Our home-fitness dealers want a multi-station weight machine for private houses, for one user at a time.
They lose sales to gyms because single-exercise machines fill a room, so we need one machine that covers the whole body.

1. Exercises: lat pulldown, seated press, pec fly, ab crunch, leg extension and low row.
2. Resistance of at least 80 kg at the pulldown and the row, in steps of 5 kg or less, changed without tools.
3. Movement at full resistance: at least 700 mm of pull at the pulldown and the row, 500 mm of stroke at the press handles, 75 degrees at the leg extension and 80 degrees for each fly arm.
4. Users up to 120 kg. Seat height and back support each adjust by at least 80 mm without tools.
5. At rest it takes no more than 2.4 m by 1.6 m of floor, and it stands under a 2.4 m ceiling.
6. It often goes upstairs: 260 kg at most in all, delivered in parts of no more than 2.2 m and 25 kg, and put together by two people with hand tools.
7. Heated rooms and dry garages, an hour a day for ten years. It must pass EN ISO 20957 parts 1 and 2, home class.
8. 2,000 machines a year, at a works cost of 800 euros or less.
9. We are a general metalwork firm with sawing, laser cutting, presses, tube and sheet bending, turning, milling, welding and powder coating. Regular suppliers cover castings, forgings, plating, plastics, rubber, foam, upholstery, timber, springs, bearings, wire rope, electrical parts and fasteners.

The designer's answer:

## One load for six exercises

Only one person trains at a time, so one set of weights can serve every station if cables lead to it.

| Choice | Alternative | Why it loses |
|---|---|---|
| One stack, cables to all stations | A second stack for the press | Another 80 kg takes 232 kg to over 300 kg; the limit is 260 |
| Cast iron plates | Concrete plates on the same 120 x 230 mm | Sixteen 5 kg plates are 79 mm thick each, 1.26 m in all; about 0.6 m of rise is left under 2.4 m |
| Four cable strands at the press | One strand | The same resistance needs a 0.8 m lever, which swings at the height of the user's head |
| Bolted frame | One welded frame | About 2.1 m high and 1.6 m long; it can't go upstairs |

The stack has 20 plates, 25 mm thick and 4.3 kg each. With the top plate and selector rod it comes to 93 kg. I size the cables for 95 kg, or 930 N. The short one that ties a pulley of the second cable to the base holds two strands, 1,860 N, so it is 6 mm thick instead of 5. The stack starts 210 mm above the floor and rises 1,083 mm before its top plate meets the collars under the stack head.

## Leading every pull to the stack

The pulldown cable runs from the bar to the stack, so the stack rises as far as the bar falls. On its way it passes under the upper pulley of a floating holder. A second cable runs over the lower pulley of that holder, with the ab crunch at one end and the row at the other. Each end has a stop ball, so pulling one end seats the other. The holder falls by half the pull and the stack rises by all of it.

The leg arm carries the row end forward, drawing about 8.5 mm of cable per degree. Over 85 degrees that is 720 mm, within the stack's travel. The fly arms wind a third cable on to cams, 2.6 mm per degree. That cable pulls a second floating holder down on the second cable, which lifts the stack 5.2 mm per degree, or 504 mm over 97 degrees.

All 21 pulleys are the same: 108 mm across, on M10 bolts. Eleven of them share one folded bracket. At 22,000 brackets a year a progressive die pays, and this serves the cost aim.

## Making the press heavy enough

The press support hangs from the top beam, with two pulleys about 0.2 m below its hinge. The pulldown cable weaves between these and two pulleys in the upright, giving four strands and 14 mm of cable per degree, a lever of 0.80 m. At full stack the moment is 930 N x 0.80 m = 744 N·m. The middles of the grips swing 0.85 to 1.10 m from the hinge, depending on the setting and the grip, so the user pushes 680 to 880 N.

The arm's starting position is set by a pin in a sector with 12 holes, 90 mm from the arm's hinge. In the worst hole, with the hands on the forward grips, the pin carries 5.9 kN. Its barrel runs through the ear to 1 mm from the 10 mm sector, so the lever is 6 mm and the 12 mm pin bends at 5,900 x 6 / 170 = 208 MPa. Held only at the outer end of its 30 mm guide, it would see 1,250 MPa. The pin is therefore hardened, and its barrel screws into a welded guide.

## A frame that goes up the stairs

The main upright leans back 10 degrees to suit the back pad. The top beam falls 20 degrees to the rear, which puts the pulldown high in front and lets the rear upright stop at 1,705 mm.

Most frame tube is 50 x 50 x 2 mm. The upright and beam are 50 x 75 x 2.5 mm in S355, because pulleys run through slots in two of their walls. The press cable pulls the upright forward with 1.8 kN at its top pulley and 0.6 kN at the next, 138 and 256 mm below its top. As a simply supported beam it sees 350 N·m, and 46 MPa at the slotted section.

The heaviest welded unit, the upright, is about 10 kg. The longest pieces are the stack shrouds, at 1,925 mm.

## Seat, back and bars

Seat and back pad slide in acetal sleeves and lock with 10 mm spring pins in five holes, 25 mm apart. I size the seat for 1,350 N. Its post stands 50 mm beside the pad's middle, leaving the centre free for the leg frame. The post has to take that sideways moment too.

The lat bar is solid, 25 mm across. With both hands at its ends, 465 N x 0.53 m gives 160 MPa. A tube with a 2.5 mm wall would see 270 MPa, too near the 355 MPa yield for a bar that gets jerked.

## Materials and processes

| Pieces | Material | Process | What it asks of the shape |
|---|---|---|---|
| Frame tubes | S235; S355 where bending governs | Saw, drill, mill slots | Stock sections, round-ended slots |
| Press, fly and leg arms | S355; leg arm S235 | Mandrel bending | One radius a piece |
| Flanges, clevises, sector, leg-arm ears | S235 | Laser, some bent | Holes clear of bends |
| Hubs and bosses | S235 | Turn, weld, then ream | Bores finished after welding |
| Hinge shafts | C45 at press, leg arm and foot plate; S355 fly posts | Turn or grind | Plain diameters |
| Weight plates | Cast iron | Sand cast, face one side, drill | Draft; a true 25 mm pitch for the selector rod |
| Pulleys | Glass-filled PA6 | Moulded round a bearing | Even walls, slides for the groove |
| Stack and press shrouds | DC01, 1 mm | Laser, roll, fold | One section along the length, notches cut in the flat |
| Pads | Plywood, foam, vinyl | Rout, mould, staple | Rounded edges |

## Bought parts

I buy pulley and leg bearings, bronze bushes, spring pins, the seat's gas strut, coated rope with swaged ends, snap links, chain, the ab crunch strap, rubber stops and fasteners. Standard sizes keep tooling cost off them.

## Order of assembly

1. Bolt up the base, rear upright, main upright and top beam.
2. Add the fly frame and the fly arms.
3. Hang the press support and arm.
4. Fit the leg frame and seat, then the back pad, leg arm and foot slide.
5. Fit the remaining pulleys and lay in the cables with them. The row cable's 32 mm ball can't pass the 26 mm slots, so its bare 10 mm stud goes through first. The ball is then pushed on and the eye screwed on.
6. Slide the plates over the guide rods and close the stack with its head.
7. Take up slack at the stops and the stack bolt; fit shrouds and bars.

## Check against the brief

| Need | Verdict |
|---|---|
| Six exercises | Partly met: the ab crunch cable ends in a snap link, so a strap is bought in and packed with the machine, to be hooked on by hand. The lat bar falls where the press handles rest, so the press arm must first go two holes back, which its pin allows without tools. The manual says so. Before release it must be tried whether the handles, then level with the back pad's face, clear the user's elbows |
| 80 kg, steps of 5 kg | Met: 93 kg, steps of 4.3 kg, set by a pin pulled by hand |
| Pulldown and row, 700 mm | Met: 1,083 mm |
| Press stroke, 500 mm | Met: 570 mm in the worst hole, 0.85 m through 38.5 degrees |
| Leg 75, fly 80 degrees | Met: 85 and 97 |
| Seat and back, 80 mm | Met: 100 mm each |
| 120 kg user | To be tested; the seat post works out at 167 MPa with 1,350 N on the pad's rear edge. That is only 1.15 times the user's weight, and at 2.1 times that load the post reaches its 355 MPa yield. The standard's overload must go through this sum first, and the post get a thicker wall if it fails |
| Floor 2.4 x 1.6 m | Met: 2,180 x 1,365 mm with the row bar laid out; the fly arms sweep about 1.47 m |
| 2.4 m ceiling | Met: 2,106 mm |
| 260 kg in all | Met: 232 kg, helped by 1 mm shrouds, which will dent more easily |
| Parts of 2.2 m, 25 kg | Met: 1,925 mm, about 10 kg. The parts are bolted and screwed together, but two people with hand tools have yet to try it |
| Ten years' use; EN ISO 20957 | To be tested, with the rope's strength; its breaking load must first be had from the supplier and set against the pulls above |
| Heated rooms, dry garages | Not shown: the steel parts we make are coated or plated, but the thicknesses must still be specified |
| 800 euros | Not costed. One stack, one pulley and a shared bracket serve it, but a priced parts list for 2,000 machines a year is needed before release |

Weak spots: the press pin works at 208 MPa in bending. The bronze bushes are unsealed, so the endurance test must measure their wear. Shrouds that only wrapped the front and rear of the stack would leave 148 mm open on the frame side and 88 mm on the pin side. On the frame side they therefore run on until they are 4 mm apart, in the 24 mm between the floating holder and the plates, with notches round the stack links and the head arm. Before release they must be tried for rubbing there, also with a hand against the sheet. On the pin side the rear shroud runs on to 5 mm from the front one, but only from 760 mm above the floor, which is 50 mm above the top weight at rest. Below that the 88 mm stay open for the pin, and finger access there and at the notches must be checked against the standard. The opening left for the pin can't be narrowed much, as finger and thumb must reach round a 28 mm knob 23 mm inside it; if it fails that check, a hinged flap must cover it. The model that follows has neither that flap nor the strap, which lies loose in the box.

design.py (build123d, millimetres) builds the pieces and their assembly, and ends with product, the parts list, where each made piece names the folder of its shop programs. Part 1 of 4:

FILE: design.py
"""Single-stack home gym: lat pulldown, press, pec fly, ab crunch, leg extension and low row. The user faces -y."""
from collections import defaultdict
from contextlib import contextmanager
from math import acos, asin, atan2, ceil, cos, degrees, hypot, radians, sin, tan

from build123d import *


X, Y, Z = Vector(1, 0, 0), Vector(0, 1, 0), Vector(0, 0, 1)
RIGHT, LEFT, AFT, FORE, DOWN = Rot(Y=90), Rot(Y=-90), Rot(X=-90), Rot(X=90), Rot(X=180)  # where a piece's own z points
UP, SIDE = Rot(), Plane.YZ.location
BOTH = (1, -1)

# Stock: width, depth, wall; or diameter, wall
SQUARE, TALL, FLAT, RAIL = (50, 50, 2), (50, 75, 2.5), (25, 50, 3), (50, 25, 3)
SMALL, SLIDE, HOLDER = (40, 40, 2), (45, 45, 2), (60, 60, 2)
BAR, SOLID_BAR, PIPE, KNUCKLE, PRESS_TUBE, PEC_TUBE = (25, 2.5), (25, 0), (34, 4.3), (30, 5.3), (50, 2.5), (48, 2.5)
HALF, DEEP, CORNER = SQUARE[0] / 2, TALL[1] / 2, 4
PLATE, CLEVIS, BRACKET, SHEET = 5, 4, 3, 1  # thicknesses
CLEAR = {4: 4.5, 8: 8.5, 10: 10.5, 12: 13}  # bolt holes
HEX = {4: (7, 2.8, 3.2), 8: (13, 5.3, 6.8), 10: (16, 6.4, 8.4), 12: (18, 7.5, 10.8)}  # flats, head, nut
WELD_NUT = {10: (17, 8), 12: (19, 10), 16: (24, 13)}  # DIN 929: flats, height
NUT_HOLE, NUT_COLLAR = {10: 12.5, 12: 14.8, 16: 18.8}, {10: 1.15, 12: 1.4, 16: 1.8}  # DIN 929: the hole that centres it, and the collar's height
WASHER = {8: (16, 8.4, 1.6), 10: (20, 10.5, 2), 12: (24, 13, 2.5), 16: (30, 17, 3)}
SPRING_WASHER = {4: (7, 4.1, 1.2), 8: (12.7, 8.1, 2), 10: (16, 10.2, 2.5), 12: (18, 12.2, 2.5)}  # DIN 7980
CRUSH = {8: (12, 1.7), 10: (16, 2.7), 12: (18, 2.5)}  # tubes that carry a bolt's pull across a hollow member
FLANGE, FLANGE_BOLT = 165, 62.5
CLEVIS_GAP = 51
HUB, BUSH, SHAFT, BUSH_RIM, BOSS = 50, 41.3, 25.4, 3, 36  # for bushes 1 x 1 5/8 inch
PIVOT_BOSS, SLEEVE_PLAY, SLEEVE_FIT, CRANK_CAP = (24, 55, 12.1), 0.7, 0.4, 15
PIN, PIN_HOLE, PIN_REACH, PIN_STROKE, STEP = 10, 10.5, 9.5, 12, 25  # pop pins and the pitch of their holes
PIN_NOSE, NOSE_HOLE, PIN_BARREL, LONG_BARREL = 4, 16.5, 23, 123
PULLEY, PULLEY_WIDTH, PITCH_R, CABLE, BEARING = 108, 19, 48, 5, (30, 9)
FORK, FORK_REACH, FORK_ROUND, SLOT, SPACER = 25, 66, 22, 26, 16  # pulley brackets and slots
GRIP, ROLLER, ROLLER_LENGTH = 34, 96, 200
STOP_REACH, TAP_DEPTH, SET_SCREW, COLLAR_SCREW, END_PLAY, ROD_HOLE = 45, 20, 5, 8, 0.5, 19.5
CAP_WALL, CAP_GRIP, BARB = 2.5, 0.5, 0.8  # soft plugs and their barbs stand so far over the bore
GROOVE, SPACER_HOLE, EYE_NECK, EYE_REACH = 13, SPACER + 0.2, 20, 50
CABLE_HOLE, STUD = 32, (10, 8, 14)  # passes the cable bolt; the low cable's slim end: shank, thread, the boss of its eye
FOAM, SPACER_TUBE, CRADLE_TUBE = (GRIP, (GRIP - BAR[0]) / 2), CRUSH[10], (50, 2)

# Base: distances from its front end
SOLE = 8
BASE_Z, DECK = SOLE + HALF, SOLE + 2 * HALF
BASE_LENGTH, REAR_BASE, SIDE_BASE, SIDE_BASE_Y, LEVELLER_Y = 1365, 990, 200, 695, 400
REAR_Y, REAR_TOP = BASE_LENGTH + PLATE + HALF, 1705
FOOT_PIN_Y, SOCKET_Y, UPRIGHT_Y, SADDLE, SADDLE_BOLT, LOW_PULLEYS = 35, 208, 510, 150, 50, (1135, 259)
ANCHOR_Y = 1065  # the short cable's bolt
BASE_BOLTS = [SOCKET_Y, *(y + k * bolt for y, bolt in ((UPRIGHT_Y, SADDLE_BOLT), (SIDE_BASE_Y, FLANGE_BOLT)) for k in BOTH)]
PILLAR_Y, PILLAR, PILLAR_BOLT, SWIVEL_X, SWIVEL_BAR, SWIVEL_HUB = 840, 99, 40, 45, 150, 58
SWIVEL_POST, SWIVEL_BORE, SWIVEL_RIM, SWIVEL_TURN = 16, 22, 28, 30
# Stack
STACK_X, STACK_Y, STACK_RAIL, STACK_TOP, ROD, ROD_Y, LINK_Y = 133, 1185, 300, 1933, 19, 65, 45
RISER, BUFFER, WEIGHT, WEIGHTS, PINNED, LINER, LINER_SUNK = 127, 25, (120, 230, 25), 20, 5, 25, 2.5
SELECTOR, SELECTOR_HOLES, SELECTOR_HOLE, SELECTOR_TOP, TOWER, TOP_SCREW, COLLAR = 24, 25, 13, 58, 62, 13, 25
TOP_WIDTH, TOP_SEAT, TOP_BORE, SELECTOR_THREAD = 90, 24, 17, 28
GUIDE_ROD, ROD_BUSH, PLATE_HOLE, FACING, GATE_CUT = (ROD, 3), 25.4, 14, 1.5, 3.5
STACK_FOOT = DECK + RISER + BUFFER
STACK_HEAD = STACK_FOOT + WEIGHTS * WEIGHT[2]
LINK = STACK_X - 2 * HALF
HEAD_BOLT, HEAD_PAD, ROD_COLLAR = 55, 10, (36, 19.2)
SHROUD_HEIGHT, SHROUD_SCREWS, WINDOW = STACK_TOP - SOLE, (75, STACK_TOP - SOLE - HALF), (36, 945, 1250)  # window: half angle, height, centre
SHROUD_R, INSERT, TAB = 100, 1, 24
FRONT_SIDES, REAR_SIDES = (182, 112), (126, 195)  # where each shroud's frame side and pin side end
SIDE_NOTCH, GATE_TOP = (82, 2 * HALF + 4), STACK_HEAD + 50  # notch: start, depth; the pin's opening ends above the resting weights
BOTTLE, BOTTLE_AT, BOTTLE_RIM, BOTTLE_SCREWS = (96, 85, 140), (1109, 1545), 12, ((25, -104), (25, -124))
# Upright: distances up its axis
LEAN = 10
PEC_S, PEC_CLEVIS, LEG_S, LEG_CLEVIS = 97, (95, 27.5), 209, (152, 60, 224)  # clevis: length, bolts, middle
HOLD_S, HOLD_BOLT, BACK_S, AB_S, STOP_S, WEAVE_S = 508, 31.5, 790, 1208, 1460, (1642, 1524)
AB_KEEPER = AB_S + 62
UPRIGHT_BOLTS = [s + k * bolt for s, bolt in ((PEC_S, PEC_CLEVIS[1]), (LEG_CLEVIS[2], LEG_CLEVIS[1]), (BACK_S, FLANGE_BOLT)) for k in BOTH]
HANGER_Y, HANGER_Z, HANGER_ARM, HANGER_HOLES, HANGER_PITCH = 900, 1475, 925, (-67, -187), 15
# Top beam: distances from its front end
FALL, BEAM_FRONT = 20, (0, 231, 2070)
BEAM_PULLEYS, BEAM_PIVOT, BEAM_BRACKET, BEAM_HUB, BALL_AT, GUARD_AT = (113, 475), 330, 915, 58, 45, 70
HOOK_ROD, HOOK_PATH = (12, 0), [(31, -36, 45), (31, 55, 27), (69, 143, 5), (70, 129, -56)]
# Press
SUPPORT_X, SUPPORT, SUPPORT_PULLEYS, SUPPORT_HUB, STOP_ROD, STOP_AT = 57.5, 400, (151, 271), 180, 20, (-11, -60)
EAR_X, EAR_TILT, EAR_DROP, INDEX_R, INDEX_STEP, SECTOR = 108.5, 30, 58, 90, 12, 10
SUPPORT_TOP, EAR_TOPS, BOSS_X, SUPPORT_BOSS, EAR_BOSS = 35, (84, 118), 60.5, 56, 30
PRESS_PIN, PRESS_PIN_THREAD, PIN_GUIDE = 12, 20, 30
PRESS_TILT, PRESS_X, PRESS_DROP, PRESS_BEND = 20, 315, 555, 165
CUFF_SCREWS, CUFF_LENGTH, FORK_TILT, FORK_Y, HANDLES = ((0, 25), (90, 80), (-90, 80)), 105, 35, 15.5, (158, 164)
GUARD_TOP, GUARD_LENGTH, GUARD_SCREW_X, GUARD_SCREWS = 114, 250, 75, (165, 290)
# Pec fly: from the arm's hub, x outward and y to the rear
PEC_T, PEC_X, PEC_BAR, PEC_HUB, PEC_RISE, PEC_BEND = -189, 150, 350, 100, 70, 110
PEC_PATH = [(7, 7, 0), (101, 101, 0), (415, 415, 311), (507, 238, 311)]
CAM, CAM_PATH, CAM_RISE, CAM_BOLT = (5, 30), [(HUB / 2, 0), (155, 0), (124, 106), (-15, 143), (-60, 98), (19.5, 19.5)], 26, 54
CAM_TURN, CAM_BEND, CAM_WEB, CAM_LIP, CAM_LIP_AT = 45, [40, 90, 30, 30], 2, (8, 10, 30), 85
PEC_STOP_X, PEC_SWING = 50, 97  # until the handles meet
CRANK_PATH, CRANK_BEND, LIMIT_WINDOW = [(0, 0, -70), (0, 0, 158), (0, -305, 158), (0, -305, 485)], 50, (22.5, 18)
CRANK_CORE, LIMIT_SCREW = 19.8, 10
# Seat, back and hold-downs
KNEE_T, KNEE_TILT, KNEE, KNEE_BEND = -695, 20, 219, 75
SOCKET_TILT, SOCKET, SEAT_PIN, SEAT_SLEEVE, STRUT_ENDS, STRUT_EYE, SEAT_TRAVEL = 10, 335, 300, 190, (22, 365), 18, 100
SEAT_S, SEAT_T, SEAT_BOLTS, ROLLER_AT, ROLLER_X = 295, -185, (-70, -310), (0, -56, 502), 30
RAIL_INSET, ROLLER_POST, STRUT_STROKE, STRUT_SPARE = 20, 77, 120, 5  # spare: stroke left under the lowest hole
SEAT_GUSSET = [(-80, -1), (-80, -28), (-8, -55), (42, -37), (80, -28), (80, -1)]  # from the top of the post
SEAT_EDGE, SEAT_THICK, PAD_ROUND, BOARD, VINYL = [(128, 0, 36), (160, -175, 420), (128, -385, 110)], 62, 27, 12, 1
BACK_X, BACK_PIVOT, BACK_T, BACK_SLIDE, BACK_HOLDER, BACK_PIN, BACK_TRAVEL = -60, -63, -98, (-83, 230), (-36, 96), 30, 100
BACK_EDGE, BACK_THICK, BACK_RAIL, BACK_BOLT = [(120, -240, 36), (146, -130, 250), (98, 255, 75)], 44, 300, 115
LUMBAR = 40, -115, 12  # crease, crown, rise
TILT_R, TILT_HOLES, TILT_SHAFT, TILT_BOSS = 55, (-15, 0, 15), 20, (30, 59, 23)  # boss: diameter, length, bore
HOLD_CORNER, HOLD_BEND, HOLD_RISE, HOLD_WASHER = 108, 35, 15, 58
# Leg arm: from its bend, z up the lower leg and y to the rear
SHIN_AT, SHIN_TILT, SHIN_BEND, SHIN_TOP, SHIN_END = (0, -222, 432), 39, 26, 134, -327
CRADLE_PIVOT, CRADLE_EAR, CRADLE_X, CRADLE_R, CRADLE_ARC, CRADLE_WIDTH, CRADLE_SCREWS = (37, -180), 92, 162, 105, 72, 72, (-14, 56)
LEG_PAD, PAD_BACK, PAD_BACK_ARC = 22, 8, 70
CRADLE_RISE = 63  # from the cross tube to the centre of a strap
LEG_PULLEY, KEEPER, GUIDE_R, GUIDE_Z, GUIDE_ARC, BRACE_DROP = (-88, -308), (-148, -332), 105, -300, 141, 43
LEG_STOP_Z, STOP_PLATE, STOP_HOLE, LEG_EAR = -213, 86, 6, 6
LEG_BEARING, LEG_RING = (32, 10), (36.7, 1.1, 3.2)  # 6201 NR: diameter, width; its snap ring: diameter, thickness, seat from the outer face
LEG_SEAT, LEG_SHAFT = LEG_BEARING[0] - 0.01, (12, 2 * (HALF + PLATE + LEG_EAR + LEG_RING[2]), 16)  # shaft: diameter, length, threads
# Row and bars
FOOT_Y, FOOT_END, FOOT_WIDTH, FOOT_LENGTH, FOOT_SCREW, KNUCKLE_MID, FOOT_STOP, TAPE_AT = -396, 148.5, 400, 208, 175, 90, 42, (135, -105)
GLIDE_Y = FOOT_Y + 40
LAT_PATH, LAT_BEND, LAT_GRIP, ROW_BAR, LUG = [(-580, -125, 0), (-330, 0, 0), (330, 0, 0), (580, -125, 0)], 620, 178, 490, 38
LUG_REACH, BAR_SLEEVE, BAR_RING, ROW_RISE = LUG + 6.5, 40, 10, 2
BAR_KEEPER = (BAR_SLEEVE + BAR_RING) / 2 + END_PLAY
BALL, EYE, SNAP, CHAIN, LINKS = 32, 37, 56, 21, 18  # inner lengths
PRESS_DRAW, LEG_DRAW, PEC_DRAW = 14, 8.5, 2.6  # mean cable drawn for each degree
STACK_PULL, SHACKLE, SHACKLE_PIN = 930, (6, 9, 30), 17  # newtons in each cable; wire, half width and drop; below the holder
MAIN_FLOAT, ANCHORED = (18, 1145, 1470), (0, ANCHOR_Y, 625)
PEC_FLOAT = 0, 798, 725


def seen(frame, place):
    return (frame.inverse() * place).position


def reach(frame, other, y=0):
    """How far along a frame's z the plane y of another lies."""
    start, step = seen(other, frame).Y, seen(other, frame * Pos(Z)).Y
    return (y - start) / (step - start)


def polar(r, angle):
    return Vector(r * cos(radians(angle)), r * sin(radians(angle)))


def outward(side):
    return Rot(Z=90 * side) * FORE


# The members' own axes
BASE = Pos(0, 0, BASE_Z) * AFT
UPRIGHT = Pos(0, UPRIGHT_Y, DECK) * Rot(X=-LEAN)
BEAM = Pos(BEAM_FRONT) * Rot(X=-90 - FALL)
SWING = Pos((BEAM * Pos(Z=BEAM_PIVOT)).position) * Rot(X=-LEAN)
EAR = SWING * Pos(Z=-SUPPORT) * Rot(X=LEAN - EAR_TILT)
PRESS = EAR * Pos(Z=-EAR_DROP) * Rot(X=EAR_TILT - PRESS_TILT)
LEG = UPRIGHT * Pos(0, KNEE_T, LEG_S) * Rot(X=KNEE_TILT) * Pos(Z=KNEE)
SEAT = Pos(-2 * HALF, SOCKET_Y, BASE_Z) * Rot(X=SOCKET_TILT)
SHIN = Pos(SHIN_AT) * Rot(X=SHIN_TILT)
CRADLE_TILT = degrees(asin((CRADLE_PIVOT[0] + 2 * HALF) / CRADLE_EAR))
CRADLE = SHIN * Pos(0, *CRADLE_PIVOT) * Rot(X=-CRADLE_TILT)
HEAD = Pos(0, STACK_Y, STACK_TOP - 2 * HALF) * DOWN
HANGER = Pos(0, HANGER_ARM, HANGER_Z + HALF) * FORE
LEG_STUB = SHIN * Pos(0, HALF + STOP_REACH, LEG_STOP_Z - 32) * AFT
UPRIGHT_TOP = reach(UPRIGHT, BEAM, DEEP + PLATE)
BEAM_SEAT = seen(BEAM, UPRIGHT * Pos(Z=UPRIGHT_TOP)).Z
BEAM_LENGTH = (BASE_LENGTH - BEAM_FRONT[1]) / cos(radians(FALL))
HEAD_POST = reach(HEAD, BEAM, -DEEP - HEAD_PAD - PLATE)
HEAD_SEAT = seen(BEAM, HEAD * Pos(Z=HEAD_POST)).Z
SHROUD_FRONT = STACK_Y - STACK_RAIL / 2 - PLATE - SHROUD_R + ((SHROUD_R - SHEET / 2) ** 2 - TAB**2 / 4) ** 0.5
BACK_KEEPER = BACK_HOLDER[1] + 4 + BACK_TRAVEL + 8.75
REAR_FLANGE = REAR_TOP - 5 - FLANGE / 2
STOP_RISE = FALL - LEAN  # the stub runs along the beam, and holds its stop above the press arm's swing
STOP_FACE = seen(UPRIGHT, EAR).Y + HALF + PLATE
STOP_STUB = (-STOP_FACE - DEEP - STOP_REACH) / cos(radians(STOP_RISE))
PRESS_STOP = UPRIGHT * Pos(0, STOP_FACE, STOP_S + STOP_STUB * sin(radians(STOP_RISE))) * FORE
SEAT_RAIL = reach(UPRIGHT * Pos(0, SEAT_T - RAIL_INSET, SEAT_S - RAIL[1] / 2) * FORE, Pos(ROLLER_AT), RAIL[1] / 2)
SEAT_POST = reach(SEAT, UPRIGHT * FORE, SEAT_S - 3)
HANGER_LENGTH = reach(HANGER, UPRIGHT, DEEP)
PRESS_SWING = degrees(acos((DEEP + STOP_ROD / 2) / hypot(*STOP_AT)) - atan2(-STOP_AT[0], -STOP_AT[1])) + FALL - LEAN
STACK_TRAVEL = STACK_TOP - 2 * HALF - COLLAR - STACK_HEAD - TOWER - BUSH_RIM
# Ends of the cables
BALL_SEAT = DEEP + (BALL**2 - SLOT**2) ** 0.5 / 2
LAT_END = Pos((BEAM * Pos(0, BALL_SEAT, BALL_AT)).position) * DOWN * Rot(Z=90)
AB_END = UPRIGHT * Pos(0, -BALL_SEAT, AB_S + 61) * FORE
LOW_END = Pos((SHIN * Pos(0, *LEG_PULLEY)).position) * SIDE * Pos(polar(70, 212)) * SIDE.inverse() * Rot(X=90 - ROW_RISE)
HOOK = Pos(ANCHORED) * Pos(Z=-FORK_REACH - SHACKLE_PIN)
ANCHOR_EYE = Pos(HALF, ANCHOR_Y, BASE_Z) * RIGHT * Rot(Z=180)
# Slots for pulleys and cables
PILLAR_SLOT, HANGER_SLOT = (-SLOT, 75), (68, HANGER_LENGTH + SLOT)
UPRIGHT_SLOTS = [(-SLOT, 42), (AB_S - 62, AB_KEEPER + 12), (WEAVE_S[1] - 50, WEAVE_S[0] + 62)]
BEAM_SLOTS = [(BALL_AT - SLOT / 2, BEAM_PULLEYS[0] + 66), (BEAM_PULLEYS[1] - 66, BEAM_PULLEYS[1] + 66)]
# Bent tubes and folded sheets: corners of the centre line, and its radii
LEG_FRAME_LINE = [(0, -DEEP - CLEVIS, 0), (0, KNEE_T, 0), (Pos(Y=KNEE_T) * Rot(X=KNEE_TILT) * Pos(Z=KNEE + HALF)).position], KNEE_BEND
LEG_ARM_LINE = [(0, 0, SHIN_END), (0, 0, 0), (Rot(X=-SHIN_BEND) * Pos(Z=SHIN_TOP)).position], KNEE_BEND
PRESS_LINE = [(-PRESS_X, 0, -PRESS_DROP), (-PRESS_X, 0, 0), (PRESS_X, 0, 0), (PRESS_X, 0, -PRESS_DROP)], PRESS_BEND
HOLD_LINE = [(0, 0, 0), (0, 0, HOLD_CORNER), (Pos(Z=HOLD_CORNER) * Rot(X=HOLD_BEND) * Pos(Z=HOLD_WASHER + ROLLER_LENGTH)).position], CRANK_BEND
GUARD_LINE = [(-82, 0), (-65, 0), (-46, -37), (46, -37), (65, 0), (82, 0)], [1.8, 62, 62, 1.8]
SHROUD_CORNERS = [Y * SHROUD_R + polar(SHROUD_R / cos(radians(half)), middle - 90) for middle, half in ((-46, 7), (25.5, 64.5))]
SHROUD_LINE = [(-72, 62), (-83, 44), *SHROUD_CORNERS], [1.8, 1.8, 85, SHROUD_R]  # without its two ends
INSERT_ARC = SHROUD_R - (SHEET + INSERT) / 2, 46


def centre_line(points, radius):
    with BuildLine() as line:
        FilletPolyline(points, radius=radius)
    return line.wire()


def u_line(gap, depth, t):
    x = (gap + t) / 2
    return [(-x, depth), (-x, -t / 2), (x, -t / 2), (x, depth)], 1.5 * t


def l_line(x, y):
    return [(x, -CLEVIS / 2), (-CLEVIS / 2, -CLEVIS / 2), (-CLEVIS / 2, y)], 1.5 * CLEVIS


def arc_line(r, half_angle):
    return Wire([Edge.make_three_point_arc(polar(r, -half_angle), polar(r, 0), polar(r, half_angle))])


def handed(path, side):
    return [(side * x, y, z) for x, y, z in path]


FORK_LINE = u_line(FORK, FORK_REACH - BRACKET + 20, BRACKET)
CLEVIS_LINE, SADDLE_LINE = u_line(CLEVIS_GAP, 65, CLEVIS), u_line(CLEVIS_GAP, 48, CLEVIS)
REAR_FOOT_LINE, STOP_ANGLE_LINE = l_line(50, 48), l_line(46, 41)
CUFF_ARC, SADDLE_ARC = (HALF + 0.2 + BRACKET / 2, 115), (HALF + BRACKET / 2, 72)


# Features that many pieces share
def profile(section):
    """A round or rectangular section, hollow if it has a wall."""
    with BuildSketch() as face:
        if len(section) == 3:
            w, h, wall = section
            RectangleRounded(w, h, CORNER)
            RectangleRounded(w - 2 * wall, h - 2 * wall, CORNER - wall, mode=Mode.SUBTRACT)
        else:
            Circle(section[0] / 2)
            if section[1]:
                Circle(section[0] / 2 - section[1], mode=Mode.SUBTRACT)
    return face.sketch


def tube(section, start, end, bevels=(0, 0)):
    """Stock along z; a bevelled end rises toward +y."""
    over = [2 * DEEP * bool(bevel) for bevel in bevels]
    extrude(Pos(Z=start - over[0]) * profile(section), end - start + sum(over))
    for z, bevel, keep in zip((start, end), bevels, (Keep.TOP, Keep.BOTTOM)):
        if bevel:
            split(bisect_by=Plane(Pos(Z=z) * Rot(X=bevel)), keep=keep)


def bent(face, path, across=None):
    sweep(Plane(path @ 0, x_dir=across, z_dir=path % 0) * face, path)


def folded(path, t, length):
    """Sheet or flat bar along a centre line in the xy plane."""
    with BuildSketch() as face:
        Rectangle(length, t)
    bent(face.sketch, path, Z)


def holes(d, way, *points, deep=300):
    with Locations([Pos(p) * way for p in points]):
        Cylinder(d / 2, deep, mode=Mode.SUBTRACT)


def cross_holes(d, *heights, y=0):
    holes(d, RIGHT, *[(0, y, z) for z in heights])


def slots(*spans):
    """Through the front and rear walls."""
    with BuildSketch(Plane.XZ) as face:
        for start, end in spans:
            with Locations((0, (start + end) / 2)):
                SlotOverall(end - start, SLOT, rotation=90)
    extrude(face.sketch, 2 * DEEP, both=True, mode=Mode.SUBTRACT)


def plate(w, h, t, r=4):
    with BuildSketch() as face:
        RectangleRounded(w, h, r)
    extrude(face.sketch, t)


def turned(*points):
    """Revolves an outline of (radius, z) about z."""
    with BuildSketch(Plane.XZ) as face:
        Polygon(*points, align=None)
    revolve(face.sketch, Axis.Z)

def ring(d, bore, start, end):
    tube((d, (d - bore) / 2 if bore else 0), start, end)


def hexagon(flats, start, end):
    with BuildSketch(Plane.XY.offset(start)) as face:
        RegularPolygon(flats / 2, 6, major_radius=False)
    extrude(face.sketch, end - start)


def barbs(w, h, corner, *heights):
    """Saw teeth round a soft plug, for a bore of w x h."""
    for z in heights:
        with BuildSketch(Plane.XY.offset(z), mode=Mode.PRIVATE) as face:
            RectangleRounded(w + 2 * BARB, h + 2 * BARB, corner + BARB)
        extrude(face.sketch, -3, taper=8)


def stock(section, start, end, bevels=(0, 0)):
    """A piece that is only cut to length."""
    with BuildPart() as p:
        tube(section, start, end, bevels)
    return p.part


def bent_stock(section, line):
    with BuildPart() as p:
        bent(profile(section), centre_line(*line), X if len(section) == 3 else None)
    return p.part


def band(r, half_angle, t, width, corner):
    """A rolled strip with round corners."""
    with BuildPart() as p:
        folded(arc_line(r, half_angle), t, width)
        fillet(p.edges().filter_by(lambda e: abs(e.length - t) < 0.01), corner)
    return p.part

def drilled_plate(w, h, t, d, *xs, r=4):
    with BuildPart() as p:
        plate(w, h, t, r)
        if xs:
            holes(d, UP, *[(x, 0) for x in xs])
    return p.part


def clevis(line, length, y, bolt):
    with BuildPart() as p:
        folded(centre_line(*line), CLEVIS, length)
        cross_holes(CLEAR[12], -bolt, bolt, y=y)
    return p.part


def crush_tube(d, length):
    return stock(CRUSH[d], -length / 2, length / 2)


def make_crush_tube():
    return crush_tube(12, 2 * HALF)


def make_long_crush_tube():
    return crush_tube(12, 2 * DEEP)


def make_narrow_crush_tube():
    return crush_tube(10, 2 * HALF)


def make_rail_crush_tube():
    return crush_tube(8, RAIL[1])


# Base
def make_main_base():
    with BuildPart() as p:
        tube(SQUARE, 0, BASE_LENGTH)
        cross_holes(CRUSH[12][0], *BASE_BOLTS)
        cross_holes(CRUSH[10][0], ANCHOR_Y)
        holes(NUT_HOLE[16], RIGHT, (-HALF, 0, FOOT_PIN_Y), deep=10)
    return p.part


def make_flange_plate():
    return drilled_plate(FLANGE, 2 * HALF, PLATE, CLEAR[12], -FLANGE_BOLT, FLANGE_BOLT)


def make_rear_base():
    with BuildPart() as p:
        tube(SQUARE, -REAR_BASE / 2, REAR_BASE / 2)
        cross_holes(CRUSH[12][0], -FLANGE_BOLT, FLANGE_BOLT)
    return p.part


def make_side_base():
    return stock(SQUARE, 0, SIDE_BASE)


def make_stack_link():
    return stock(SQUARE, 0, LINK)


def make_stack_rail():
    with BuildPart() as p:
        tube(SQUARE, -STACK_RAIL / 2, STACK_RAIL / 2)
        holes(ROD_HOLE, AFT, (0, -HALF, -ROD_Y), (0, -HALF, ROD_Y), deep=10)
        holes(CABLE_HOLE, AFT, (0, 0, 0))
    return p.part


def make_shroud_tab():
    return drilled_plate(100, TAB, PLATE, NUT_HOLE[10], HALF)


def make_pillar():
    with BuildPart() as p:
        tube(SQUARE, 0, PILLAR)
        slots(PILLAR_SLOT)
    return p.part


def make_pillar_plate():
    return drilled_plate(110, 2 * HALF, PLATE, CLEAR[10], -PILLAR_BOLT, PILLAR_BOLT)


def make_pulley_bracket():
    with BuildPart() as p:
        folded(centre_line(*FORK_LINE), BRACKET, 2 * HALF)
        fillet(p.edges().filter_by(Axis.X).group_by(Axis.Y)[-1], FORK_ROUND)
        cross_holes(CLEAR[10], 0, y=FORK_REACH - BRACKET)
    return p.part


def make_foot_cap():
    bore = SQUARE[0] - 2 * SQUARE[2]
    with BuildPart() as p:
        with BuildSketch(Plane.YZ) as side:
            Polygon((-BASE_Z, 0), (HALF, 0), (HALF, 12), (-4, 32), (-BASE_Z, 32), align=None)
            fillet(side.vertices().group_by(Axis.Y)[-1].sort_by(Axis.X)[-1], 30)
        extrude(amount=HALF, both=True)
        with BuildSketch(Plane.XZ):
            Polygon((-HALF, -70), (HALF, -70), (HALF, 20), (12, 33), (-12, 33), (-HALF, 20), align=None)
        extrude(amount=BASE_Z, both=True, mode=Mode.INTERSECT)
        with Locations((0, -HALF, 0)):
            Box(2 * HALF, SOLE, 70, align=(Align.CENTER, Align.MAX, Align.MAX))
        with BuildSketch():
            RectangleRounded(bore + 0.1, bore + 0.1, 2)
        extrude(amount=-25)
        with BuildSketch(), PolarLocations(bore / 2 + BARB - 1.5, 4), GridLocations(0, 7, 1, 6):  # ribs that grip the tube
            Circle(1.5)
        extrude(amount=-22)
        with BuildSketch(Plane.XY.offset(-25)):
            RectangleRounded(36, 36, 4)
        extrude(amount=34, taper=1, mode=Mode.SUBTRACT)
        with BuildSketch(Plane((0, 16.5, 17.9), X, (0, 20, 29))):  # badge recess
            RectangleRounded(36, 10, 2)
        extrude(amount=1, both=True, mode=Mode.SUBTRACT)
    return p.part


def make_leveller():
    with BuildPart() as p:
        with BuildSketch():
            Polygon((0, 0), (34, 0), (29, DECK + 3), (22, DECK + 3), (22, DECK), (HALF, DECK), (HALF, SOLE), (0, SOLE), align=None)
            mirror(about=Plane.YZ)
        extrude(amount=30, both=True)
    return p.part


def make_shim():
    return drilled_plate(2 * HALF, 2 * HALF, SOLE, 0)


def tube_cap(section):
    """Crowned along y, on a hollow, barbed plug."""
    w, h, wall = section
    crown = (h * h / 4 + 49) / 14
    with BuildPart() as p:
        with BuildSketch():
            RectangleRounded(w - 0.4, h - 0.4, CORNER)
        extrude(amount=12, taper=2)
        with Locations(Pos(Z=10 - crown) * RIGHT):
            Cylinder(crown, 2 * w, mode=Mode.INTERSECT)
        with BuildSketch():
            RectangleRounded(w - 2 * (wall - CAP_GRIP), h - 2 * (wall - CAP_GRIP), CORNER - wall + CAP_GRIP)
        extrude(amount=-12, taper=0.5)
        barbs(w - 2 * wall, h - 2 * wall, CORNER - wall, -4, -8)
        with BuildPart(mode=Mode.SUBTRACT):
            with BuildSketch(Plane.XY.offset(-12)):
                RectangleRounded(w - 2 * wall - 3.4, h - 2 * wall - 3.4, 1)
            extrude(amount=22, taper=0.6)
            with Locations(Pos(Z=10 - crown) * RIGHT):
                Cylinder(crown - CAP_WALL, 2 * w, mode=Mode.INTERSECT)
    return p.part


def make_square_cap():
    return tube_cap(SQUARE)


def make_tall_cap():
    return tube_cap(TALL)


def make_flat_cap():
    return tube_cap(FLAT)


def round_cap(d):
    bore = BAR[0] / 2 - BAR[1]
    plug = bore + CAP_GRIP
    with BuildPart() as p:
        with BuildSketch(Plane.XZ):
            with BuildLine():
                Polyline((0, 2.5), (bore - 2.2, 2), (bore - 2, -14), (bore - 0.2, -14), (bore + BARB, -9), (plug, -9), (bore + BARB, -4), (plug, -4), (plug, 0),
                         (d / 2, 0), (d / 2, 1.5))
                TangentArc((0, 5), (d / 2, 1.5), tangent=(1, 0))
                Line((0, 5), (0, 2.5))
            make_face()
        revolve(axis=Axis.Z)
    return p.part


def make_grip_cap():
    return round_cap(GRIP)


def make_roller_cap():
    return round_cap(62)


def make_small_cap():
    return round_cap(BAR[0])


# Uprights and top beam
def make_rear_upright():
    with BuildPart() as p:
        tube(SQUARE, DECK + CLEVIS, REAR_TOP)
        holes(CRUSH[12][0], AFT, *[(0, 0, REAR_FLANGE + k * FLANGE_BOLT) for k in BOTH])
    return p.part


def make_rear_foot():
    with BuildPart() as p:
        folded(centre_line(*REAR_FOOT_LINE), CLEVIS, FLANGE)
        cross_holes(CLEAR[12], -FLANGE_BOLT, FLANGE_BOLT, y=HALF)
    return p.part


def make_upright():
    with BuildPart() as p:
        tube(TALL, CLEVIS / cos(radians(LEAN)), UPRIGHT_TOP, (LEAN, LEAN - FALL))
        slots(*UPRIGHT_SLOTS)
        cross_holes(SPACER_HOLE, AB_S, *WEAVE_S)
        cross_holes(CRUSH[10][0], HOLD_S - HOLD_BOLT, HOLD_S + HOLD_BOLT)
        cross_holes(CRUSH[12][0], *UPRIGHT_BOLTS)
        cross_holes(8, AB_KEEPER)
    return p.part


def make_saddle():
    return clevis(SADDLE_LINE, SADDLE, HALF, SADDLE_BOLT)


def make_stop_stub():
    return stock(SMALL, 0, STOP_STUB, (STOP_RISE, STOP_RISE))


def make_stop_plate():
    return drilled_plate(SMALL[0], SMALL[0], PLATE, NUT_HOLE[10], 0)


def make_hanger_arm():
    with BuildPart() as p:
        tube(SQUARE, 0, HANGER_LENGTH, (0, -LEAN))
        slots(HANGER_SLOT)
        holes(CRUSH[12][0], AFT, (0, 0, HANGER_ARM - HANGER_Y))
    return p.part


def make_hanger_top():
    return drilled_plate(2 * HALF, 40, PLATE, CLEAR[12], 0)


def make_hanger_plate():
    with BuildPart() as p:
        with BuildSketch() as face:
            with Locations((0, -152.5)):
                Rectangle(112, 305)
            fillet(face.vertices().group_by(Axis.Y)[0], 55)
            fillet(face.vertices().group_by(Axis.Y)[-1], 32)
            with Locations([(0, y - k * HANGER_PITCH) for y in HANGER_HOLES for k in range(5)]):
                Circle(CLEAR[10] / 2, mode=Mode.SUBTRACT)
            with Locations((0, sum(HANGER_HOLES) / 2 - 2 * HANGER_PITCH)):
                RectangleRounded(25, 25, 3, mode=Mode.SUBTRACT)
        extrude(amount=BRACKET)
    return p.part


def make_top_beam():
    with BuildPart() as p:
        tube(TALL, 0, BEAM_LENGTH, (0, FALL))
        slots(*BEAM_SLOTS)
        cross_holes(SPACER_HOLE, *BEAM_PULLEYS)
        cross_holes(HUB, BEAM_PIVOT)
        holes(CRUSH[12][0], AFT, *[(0, 0, BEAM_SEAT + k * FLANGE_BOLT) for k in BOTH])
        holes(CLEAR[12], AFT, *[(0, -DEEP, HEAD_SEAT + k * HEAD_BOLT) for k in BOTH], deep=10)
    return p.part


def make_beam_flange():
    with BuildPart() as p:
        add(make_flange_plate())
        holes(NUT_HOLE[12], UP, (FLANGE_BOLT, 0))
    return p.part


def make_cable_guard():
    return stock((8, 0), -HALF, HALF)


def hook_line(side):
    return handed(HOOK_PATH, side), 18


def make_right_hook():
    return bent_stock(HOOK_ROD, hook_line(1))


def make_left_hook():
    return bent_stock(HOOK_ROD, hook_line(-1))


def hub(length, d=HUB, bore=BUSH):
    with BuildPart() as p:
        ring(d, bore, -length / 2, length / 2)
        chamfer(p.edges().filter_by(GeomType.CIRCLE), 0.4)
    return p.part


def make_beam_hub():
    return hub(BEAM_HUB)


def make_head_pad():
    return drilled_plate(140, 2 * HALF, HEAD_PAD, 10, -HEAD_BOLT, HEAD_BOLT)


def make_head_foot():
    return drilled_plate(140, 2 * HALF, PLATE, CLEAR[10], -HEAD_BOLT, HEAD_BOLT)


def make_head_post():
    return stock(SQUARE, 0, HEAD_POST, (0, -FALL))


def make_head_arm():
    with BuildPart() as p:
        tube(SQUARE, -HALF, STACK_X - HALF)
        holes(CABLE_HOLE, AFT, (0, 0, HALF + CABLE_HOLE / 2))
    return p.part


# Stack and guards
def make_guide_rod():
    return stock(GUIDE_ROD, SOLE + SQUARE[2], STACK_TOP - 10)


def make_riser_tube():
    return stock(PIPE, PLATE, RISER - PLATE)


def make_riser_disc():
    return stock((64, (64 - ROD_HOLE) / 2), 0, PLATE)


def make_buffer():
    with BuildPart() as p:
        turned((ROD / 2 + 0.3, 0), (32, 0), (32, 8), (28, BUFFER), (ROD / 2 + 0.3, BUFFER))
    return p.part


def weight_casting():
    w, length, t = WEIGHT
    with BuildPart() as p:
        with BuildSketch():
            RectangleRounded(w, length, 16)
        extrude(amount=t, taper=4)
        chamfer(p.faces().sort_by(Axis.Z)[-1].edges(), 2.5)
        with BuildSketch(Plane.XY.offset(t)), Locations((w / 2 + 5, 0), (w / 2 + 5, 70)):  # panels for the pin and the label
            RectangleRounded(20, 40, 4)
        extrude(amount=-t, taper=4, mode=Mode.SUBTRACT)
        with BuildSketch(Plane.XY.offset(t)), Locations((0, -ROD_Y), (0, ROD_Y)):  # recesses for the liners
            Circle(21)
        extrude(amount=-LINER_SUNK, taper=45, mode=Mode.SUBTRACT)
    return p.part


def weight_pattern():
    """With stock on top, which is faced off so that twenty plates keep the pitch of the selector rod."""
    with BuildPart() as p:
        add(weight_casting())
        extrude(p.faces().sort_by(Axis.Z)[-1], FACING, taper=4)
    return p.part


def make_weight_plate():
    with BuildPart() as p:
        add(weight_casting())
        split(bisect_by=Plane.XZ.offset(GATE_CUT - WEIGHT[1] / 2))  # where the gate is milled off
        holes(LINER, UP, (0, -ROD_Y), (0, ROD_Y))
        holes(SELECTOR + 1, UP, (0, 0))
        cross_holes(PLATE_HOLE, WEIGHT[2] / 2)
    return p.part


def make_liner():  # hangs by its flange, shut in by the plate above
    with BuildPart() as p:
        seat, bore = LINER / 2 - 0.15, ROD / 2 + 0.3
        turned((bore, 2), (16, 2), (16, 0), (seat, 0), (seat, -4), (seat - 0.2, -20), (bore + 0.2, -20), (bore, 0))
    return p.part


def top_casting():
    with BuildPart() as p:
        with BuildSketch():
            RectangleRounded(TOP_WIDTH, WEIGHT[1], 20)
        extrude(amount=26, taper=5)
        with BuildSketch(), Locations((0, -ROD_Y), (0, ROD_Y)):
            RectangleRounded(66, 66, 22)
        extrude(amount=TOWER, taper=11)
        Cone(28, 22, 48, align=(Align.CENTER, Align.CENTER, Align.MIN))
        fillet(p.faces().filter_by(Plane.XY).group_by(Axis.Z)[1][0].inner_wires().edges(), 3)
        with BuildSketch(), Locations((TOP_WIDTH / 2 - 2, ROD_Y)):  # panel for the label
            RectangleRounded(10, 46, 3)
        extrude(amount=22, taper=2)
    return p.part


def make_top_plate():
    with BuildPart() as p:
        add(top_casting())
        holes(ROD_BUSH, UP, (0, -ROD_Y), (0, ROD_Y))
        holes(SELECTOR + 0.3, UP, (0, 0))
        cross_holes(10, TOP_SCREW)
        holes(CLEAR[10], RIGHT, (TOP_WIDTH / 2, 0, TOP_SCREW), deep=TOP_WIDTH)
        holes(TOP_BORE, RIGHT, (TOP_WIDTH / 2, 0, TOP_SCREW), deep=TOP_WIDTH - 2 * TOP_SEAT)
    return p.part


def make_selector_rod():
    bottom = -SELECTOR_HOLES * WEIGHT[2] - 5
    with BuildPart() as p:
        tube((SELECTOR, 0), bottom, SELECTOR_TOP)
        chamfer(p.edges().sort_by(Axis.Z)[0], 4)
        cross_holes(SELECTOR_HOLE, *[-(k + 0.5) * WEIGHT[2] for k in range(SELECTOR_HOLES)])
        cross_holes(CLEAR[10], TOP_SCREW)
        holes(12, UP, (0, 0, SELECTOR_TOP), deep=2 * SELECTOR_THREAD)
    return p.part


def collar(d, bore, length, screw=SET_SCREW):
    with BuildPart() as p:
        ring(d, bore, -length / 2, length / 2)
        chamfer(p.edges().filter_by(GeomType.CIRCLE), 0.4)
        holes(screw, RIGHT, (d / 2, 0, 0), deep=d)
    return p.part


def make_rod_collar():  # props the stack head, and ends the rise of the stack
    return collar(*ROD_COLLAR, COLLAR, COLLAR_SCREW)


def shroud(frame_side, pin_side):
    """Its frame side runs between the main float and the weights, notched round the stack links and the head arm."""
    (points, radii), (start, depth) = SHROUD_LINE, SIDE_NOTCH
    x = points[0][0]
    folded(centre_line([(x, frame_side), *points, (SHROUD_R, pin_side)], radii), SHEET, SHROUD_HEIGHT)
    with Locations([(x, start + 100, k * SHROUD_HEIGHT / 2) for k in BOTH]):
        Box(10, 200, 2 * depth, mode=Mode.SUBTRACT)


def make_front_shroud():
    with BuildPart() as p:
        shroud(*FRONT_SIDES)
        holes(CLEAR[10], AFT, *[(0, 0, z - SHROUD_HEIGHT / 2) for z in SHROUD_SCREWS], deep=10)
        holes(CLEAR[4], RIGHT, *[(SHROUD_R, BOTTLE_AT[0] + y - SHROUD_FRONT, BOTTLE_AT[1] + z - SOLE - SHROUD_HEIGHT / 2) for y, z in BOTTLE_SCREWS], deep=10)
        for y in (-2, 25):
            with BuildSketch(Plane.XZ.offset(-y)), Locations((0, WINDOW[2] - SHROUD_HEIGHT / 2)):
                RectangleRounded(2 * (SHROUD_R - y) * tan(radians(WINDOW[0])), WINDOW[1], 45)
        loft(mode=Mode.SUBTRACT)
    return p.part


def make_rear_shroud():
    with BuildPart() as p:
        shroud(*REAR_SIDES)
        with Locations((SHROUD_R, FRONT_SIDES[1] + 100, STACK_TOP - GATE_TOP)):  # open beside the resting stack, for the pin
            Box(10, 200, SHROUD_HEIGHT, mode=Mode.SUBTRACT)
        holes(CLEAR[10], AFT, *[(0, 0, SHROUD_HEIGHT / 2 - z) for z in SHROUD_SCREWS], deep=10)
    return p.part


def make_shroud_insert():
    with BuildPart() as p:
        folded(arc_line(*INSERT_ARC), INSERT, WINDOW[1] + 40)
    return p.part


def bottle_body(inset, z0, z1):
    """The holder's tapered outside, less an inset."""
    depth, width, height = BOTTLE
    with BuildPart() as p:
        with BuildSketch(Plane.XY.offset(z1)) as face:
            with Locations((depth / 2, 0)):
                Rectangle(depth - 2 * inset, width - 2 * inset)
            fillet(face.vertices().group_by(Axis.X)[-1], 36 - inset)
            chamfer(face.vertices().group_by(Axis.X)[0], 6 - 0.6 * inset)
        extrude(amount=z0 - z1, taper=1)
    return p.part


def bottle_hollow():
    return bottle_body(CAP_WALL, 3 - BOTTLE[2], 0)


def bottle_window():
    with BuildSketch(Plane.XZ) as face:
        Polygon((22, -137), (110, -137), (110, -96), (66, -92), (56, -50), (22, -42), align=None)
        fillet(face.vertices().filter_by_position(Axis.Y, -60, 0), 6)
    return face.sketch


def bottle_moulding():
    with BuildPart() as p:
        add(bottle_body(0, -BOTTLE[2], 0))
        add(bottle_hollow(), mode=Mode.SUBTRACT)
        extrude(bottle_window(), BOTTLE[1], both=True, mode=Mode.SUBTRACT)
        split(bisect_by=Plane(Rot(Y=BOTTLE_RIM)), keep=Keep.BOTTOM)
        with BuildSketch(Plane.XY.offset(-BOTTLE[2])), Locations((95, -42), (95, 42)):  # leave a tongue on the floor
            RectangleRounded(40, 50, 8)
        extrude(amount=10, mode=Mode.SUBTRACT)
    return p.part


def make_bottle_holder():
    with BuildPart() as p:
        add(bottle_moulding())
        holes(CLEAR[4], Rot(Y=89), *[(3, y, z) for y, z in BOTTLE_SCREWS], deep=10)
    return p.part


# Pulleys
def make_pulley():
    """Moulded round its bearing, with a lip on each side."""
    r, w, seat, lip = PULLEY / 2, PULLEY_WIDTH / 2, BEARING[0] / 2, BEARING[1] / 2
    with BuildPart() as p:
        with BuildSketch(Plane.XZ) as face:
            Polygon((seat, lip), (13.5, lip), (13.6, w), (18.4, w), (18.8, 2), (41, 2), (44, 6), (49, w), (r, w), (r, GROOVE / 2), (PITCH_R, 3), (PITCH_R, -3), (r, -GROOVE / 2), (r, -w),
                    (49, -w), (44, -6), (41, -2), (18.8, -2), (18.4, -w), (13.6, -w), (13.5, -lip), (seat, -lip), align=None)
            fillet(face.vertices().filter_by(lambda v: abs(abs(v.Y) - 2) < 0.1), 1.5)
            with Locations((PITCH_R + 0.5, 0)):
                Circle(3.04, mode=Mode.SUBTRACT)
        revolve(axis=Axis.Z)
    return p.part


def spacer(span, middle):  # one of a pair that fills a span on both sides of what the bolt clamps
    return stock(SPACER_TUBE, middle / 2, span / 2)


def make_bracket_spacer():
    return spacer(FORK, BEARING[1])


def make_short_spacer():
    return spacer(2 * HALF, BEARING[1])

def make_long_spacer():
    return spacer(2 * (SUPPORT_X + HALF), BEARING[1])


def make_socket_spacer():
    return spacer(SQUARE[0], STRUT_EYE)


def make_post_spacer():
    return spacer(SMALL[0], STRUT_EYE)


def make_keeper_spacer():
    return stock(SPACER_TUBE, -FORK / 2, FORK / 2)


def make_anchor_plate():  # takes a shackle, as an open hook of that size would yield
    with BuildPart() as p:
        with BuildSketch() as face:
            Polygon((-HALF, 0), (0, -2 * SHACKLE_PIN), (HALF, 0), align=None)
            fillet(face.vertices().sort_by(Axis.Y)[0], 10)
        extrude(amount=BRACKET)
        holes(SHACKLE[0] + 1, UP, (0, -SHACKLE_PIN))
    return p.part


def make_swivel_bar():
    with BuildPart() as p:
        tube(RAIL, -SWIVEL_BAR / 2, SWIVEL_BAR / 2)
        holes(SWIVEL_POST, AFT, (0, 0, -SWIVEL_X), (0, 0, SWIVEL_X))
    return p.part


def post(d, length, thread):
    """A shaft with a tapped top; it passes both walls of its tube and is welded from below."""
    with BuildPart() as p:
        tube((d, 0), -length, 0)
        chamfer(p.edges().filter_by(GeomType.CIRCLE), 0.4)
        holes(thread, UP, (0, 0, 0), deep=2 * TAP_DEPTH)
    return p.part

def make_swivel_post():
    return post(SWIVEL_POST - 0.05, RAIL[1] + SWIVEL_HUB + 2 * BUSH_RIM + END_PLAY, 10)


def make_swivel_hub():
    with BuildPart() as p:
        ring(SWIVEL_RIM, SWIVEL_BORE, -SWIVEL_HUB / 2, SWIVEL_HUB / 2)
        chamfer(p.edges().filter_by(GeomType.CIRCLE), 0.4)
    return p.part


# Press
def make_support_tube():
    with BuildPart() as p:
        tube(SQUARE, 12 - SUPPORT, SUPPORT_TOP)
        cross_holes(HUB, -SUPPORT)
        cross_holes(BOSS, 0)
        cross_holes(SPACER_HOLE, *[-z for z in SUPPORT_PULLEYS])
        holes(6, AFT, *[(GUARD_SCREW_X - SUPPORT_X, 0, -z) for z in GUARD_SCREWS])
    return p.part


def make_support_hub():
    return hub(SUPPORT_HUB)


def make_support_boss():
    return collar(BOSS, SHAFT, SUPPORT_BOSS)


def make_ear_boss():
    return collar(BOSS, SHAFT, EAR_BOSS)


def make_index_boss():
    return hub(EAR_BOSS, BOSS, SHAFT)


def make_striker_plate():  # meets the rubber stop
    return drilled_plate(100, 40, PLATE, 0)


def make_stop_rod():
    return stock((STOP_ROD, 0), HALF - SUPPORT_X, SUPPORT_X - HALF)


def make_press_sector():
    with BuildPart() as p:
        with BuildSketch() as face:
            Circle(INDEX_R + 15)
            Polygon((0, 0), polar(300, -10), polar(300, 65), polar(300, 140), align=None, mode=Mode.INTERSECT)
            fillet(face.vertices().filter_by(lambda v: hypot(v.X, v.Y) > INDEX_R), 6)
            Circle(HUB / 2, mode=Mode.SUBTRACT)
            with PolarLocations(INDEX_R, 12, 90 - EAR_TILT - 5 * INDEX_STEP, 12 * INDEX_STEP):
                Circle((PRESS_PIN + 0.5) / 2, mode=Mode.SUBTRACT)
        extrude(amount=SECTOR)
    return p.part


def make_press_shroud():
    with BuildPart() as p:
        folded(centre_line(*GUARD_LINE), SHEET, GUARD_LENGTH)
        holes(CLEAR[4], AFT, *[(k * GUARD_SCREW_X, 0, GUARD_TOP + GUARD_LENGTH / 2 - z) for k in BOTH for z in GUARD_SCREWS], deep=10)
    return p.part


def shaft(d, length):
    with BuildPart() as p:
        tube((d, 0), -length / 2, length / 2)
        chamfer(p.edges().filter_by(GeomType.CIRCLE), 1)
    return p.part


def make_upper_shaft():
    return shaft(SHAFT - 0.05, 178)


def make_lower_shaft():
    return shaft(SHAFT - 0.05, 248)


def make_press_arm():
    with BuildPart() as p:
        bent(profile(PRESS_TUBE), centre_line(*PRESS_LINE))
        for side in BOTH:
            for turn, z in CUFF_SCREWS:
                holes(13, Rot(Z=turn) * RIGHT, polar(HALF, turn + 90 - 90 * side) + (side * PRESS_X, 0, z - PRESS_DROP), deep=20)
    return p.part


def make_ear_saddle():
    with BuildPart() as p:
        folded(arc_line(*SADDLE_ARC), BRACKET, 2 * HALF)
    return p.part


def ear(top, index):
    with BuildPart() as p:
        tube(FLAT, 14 - EAR_DROP, top)
        cross_holes(2 * (HALF + BRACKET), -EAR_DROP)
        cross_holes(BOSS, 0)
        if index:  # carries the whole press, so its narrow walls stay unpierced
            cross_holes(PIN_GUIDE, INDEX_R)
        else:
            holes(SET_SCREW + 1, AFT, (0, HALF, 0), deep=10)  # for the key of the set screw
    return p.part


def make_short_ear():
    return ear(EAR_TOPS[0], False)


def make_index_ear():
    return ear(EAR_TOPS[1], True)


def make_pin_guide():  # tapped M20 x 1.5; holds the pop pin's barrel right up to the sector
    return stock((PIN_GUIDE, (PIN_GUIDE - PRESS_PIN_THREAD) / 2), -EAR_BOSS, 0)


def make_handle_cuff():
    with BuildPart() as p:
        folded(arc_line(*CUFF_ARC), BRACKET, CUFF_LENGTH)
        for turn, z in CUFF_SCREWS:
            holes(CLEAR[10], Rot(Z=turn) * RIGHT, polar(HALF, turn) + Z * (z - CUFF_LENGTH / 2), deep=20)
    return p.part


def make_handle_disc():
    return stock((64, 0), 0, PLATE)


def make_slanted_handle():
    return stock(BAR, 0, HANDLES[0], (-FORK_TILT, 0))


def make_cross_handle():
    with BuildPart() as p:
        tube(BAR, 0, HANDLES[1])
        for side in BOTH:
            holes(BAR[0], Rot(Z=side * FORK_TILT) * AFT, (side * FORK_Y, BAR[0] / 2, 0))
    return p.part


def make_handle_plug():  # shuts the root of the cross handle
    return stock((BAR[0] - 2 * BAR[1] + 2 * CAP_GRIP, 0), 0, SOLE)


def foam(length):
    return stock(FOAM, -length, 0)


def make_press_grip():
    return foam(128)


# Pec fly
def make_pec_clevis():
    return clevis(CLEVIS_LINE, PEC_CLEVIS[0], DEEP, PEC_CLEVIS[1])


def make_pec_stem():
    return stock(SQUARE, DEEP + CLEVIS, -PEC_T - HALF)


def make_pec_bar():
    with BuildPart() as p:
        tube(SQUARE, -PEC_BAR / 2, PEC_BAR / 2)
        holes(SHAFT, AFT, (0, 0, -PEC_X), (0, 0, PEC_X))
    return p.part


def make_pec_post():
    return post(SHAFT - 0.05, 2 * HALF + PEC_HUB + 2 * BUSH_RIM + END_PLAY, 12)


def make_stop_angle():
    with BuildPart() as p:
        folded(centre_line(*STOP_ANGLE_LINE), CLEVIS, 180)
        cross_holes(NUT_HOLE[10], -PEC_STOP_X, PEC_STOP_X, y=CAM_RISE - CLEVIS)
    return p.part


def make_pec_hub():
    return hub(PEC_HUB)


def make_crank_hub():
    with BuildPart() as p:
        add(hub(PEC_HUB))
        with Locations((HUB / 2, 0, 0)):  # window for the limit screw
            Box(2 * LIMIT_WINDOW[0], HUB, LIMIT_WINDOW[1], mode=Mode.SUBTRACT)
    return p.part


def pec_line(side):
    *points, last = map(Vector, handed(PEC_PATH, side))
    return [*points, last + (points[-1] - last).normalized() * 10], PEC_BEND


def pec_arm(side):
    with BuildPart() as p:
        bent(profile(PEC_TUBE), centre_line(*pec_line(side)))
        holes(HUB, UP, (0, 0, 0), handed(PEC_PATH, side)[-1], deep=60)
    return p.part


def make_right_pec_arm():
    return pec_arm(1)


def make_left_pec_arm():
    return pec_arm(-1)


def make_pec_cam():
    with BuildPart() as p:
        folded(centre_line(CAM_PATH, CAM_BEND), *CAM)
        holes(NUT_HOLE[10], AFT, (CAM_BOLT, 0, 0), deep=10)
    return p.part


def make_cam_web():
    with BuildPart() as p:
        with BuildSketch():
            with BuildLine():
                add(centre_line(CAM_PATH, CAM_BEND))
                Polyline(CAM_PATH[-1], (0, 0), CAM_PATH[0])
            make_face()
            offset(amount=-CAM[0] / 2, kind=Kind.INTERSECTION)
            Circle(HUB / 2 + 0.2, mode=Mode.SUBTRACT)
        extrude(amount=CAM_WEB / 2, both=True)
    return p.part


def make_cam_lip():  # keeps a slack cable on the rim
    with BuildPart() as p:
        Box(*CAM_LIP)
    return p.part


def make_crank():
    with BuildPart() as p:
        bent(profile(BAR), centre_line(CRANK_PATH, CRANK_BEND))
        cross_holes(LIMIT_SCREW, 0)
    return p.part


def make_crank_core():  # welded into the crank's lower end, then tapped with it for the limit screw
    with BuildPart() as p:
        ring(CRANK_CORE, 0, CRANK_PATH[0][2], 20)
        cross_holes(LIMIT_SCREW, 0)
    return p.part


def make_crank_ring():
    return stock((44, (44 - BAR[0] - 0.2) / 2), 0, BRACKET)


def make_crank_collar():
    return collar(BOSS, SHAFT, 16)


def make_crank_cap():
    with BuildPart() as p:
        ring(BOSS, 0, -CRANK_CAP, 4)
        chamfer(p.edges().filter_by(GeomType.CIRCLE).sort_by(Axis.Z)[-1], 1)
        holes(SHAFT, UP, (0, 0, -CRANK_CAP), deep=2 * CRANK_CAP)
        holes(SET_SCREW, RIGHT, (BOSS / 2, 0, -CRANK_CAP / 2), deep=BOSS)
    return p.part


def crank_grip_line():
    (x, y, z), top = CRANK_PATH[-1], PEC_HUB / 2 + 2 * BUSH_RIM + 4
    return [(0, 0, top), *CRANK_PATH[1:-1], (x, y, z - CRANK_CAP)], CRANK_BEND


def make_crank_grip():
    return bent_stock(FOAM, crank_grip_line())


# Seat and back
def make_leg_clevis():
    return clevis(CLEVIS_LINE, LEG_CLEVIS[0], DEEP, LEG_CLEVIS[1])


def make_leg_frame():
    with BuildPart() as p:
        add(bent_stock(SQUARE, LEG_FRAME_LINE))
        holes(PIVOT_BOSS[0], RIGHT, seen(UPRIGHT * Pos(Z=LEG_S), LEG))
    return p.part


def make_tilt_boss():
    return hub(TILT_BOSS[1], TILT_BOSS[0], TILT_BOSS[2])


def make_tilt_shaft():  # welded across the back of the rail
    return post(TILT_SHAFT - 0.05, HALF - BACK_X + TILT_BOSS[1] / 2 + END_PLAY, 12)


def make_pivot_boss():
    return collar(PIVOT_BOSS[0], PIVOT_BOSS[2], PIVOT_BOSS[1])


def make_leg_stub():
    return stock(RAIL, 0, reach(LEG_STUB, UPRIGHT * FORE, LEG_S - HALF), (0, 90 - SHIN_TILT - LEAN))


def make_leg_stop_plate():
    return drilled_plate(STOP_PLATE, 2 * HALF, PLATE, NUT_HOLE[10], STOP_HOLE)


def make_seat_socket():
    with BuildPart() as p:
        tube(SQUARE, -20, SOCKET)
        cross_holes(CRUSH[12][0], 0)
        holes(SPACER_HOLE, AFT, (0, 0, STRUT_ENDS[0]))
        holes(NUT_HOLE[16], RIGHT, (-HALF, 0, SEAT_PIN), deep=10)
    return p.part
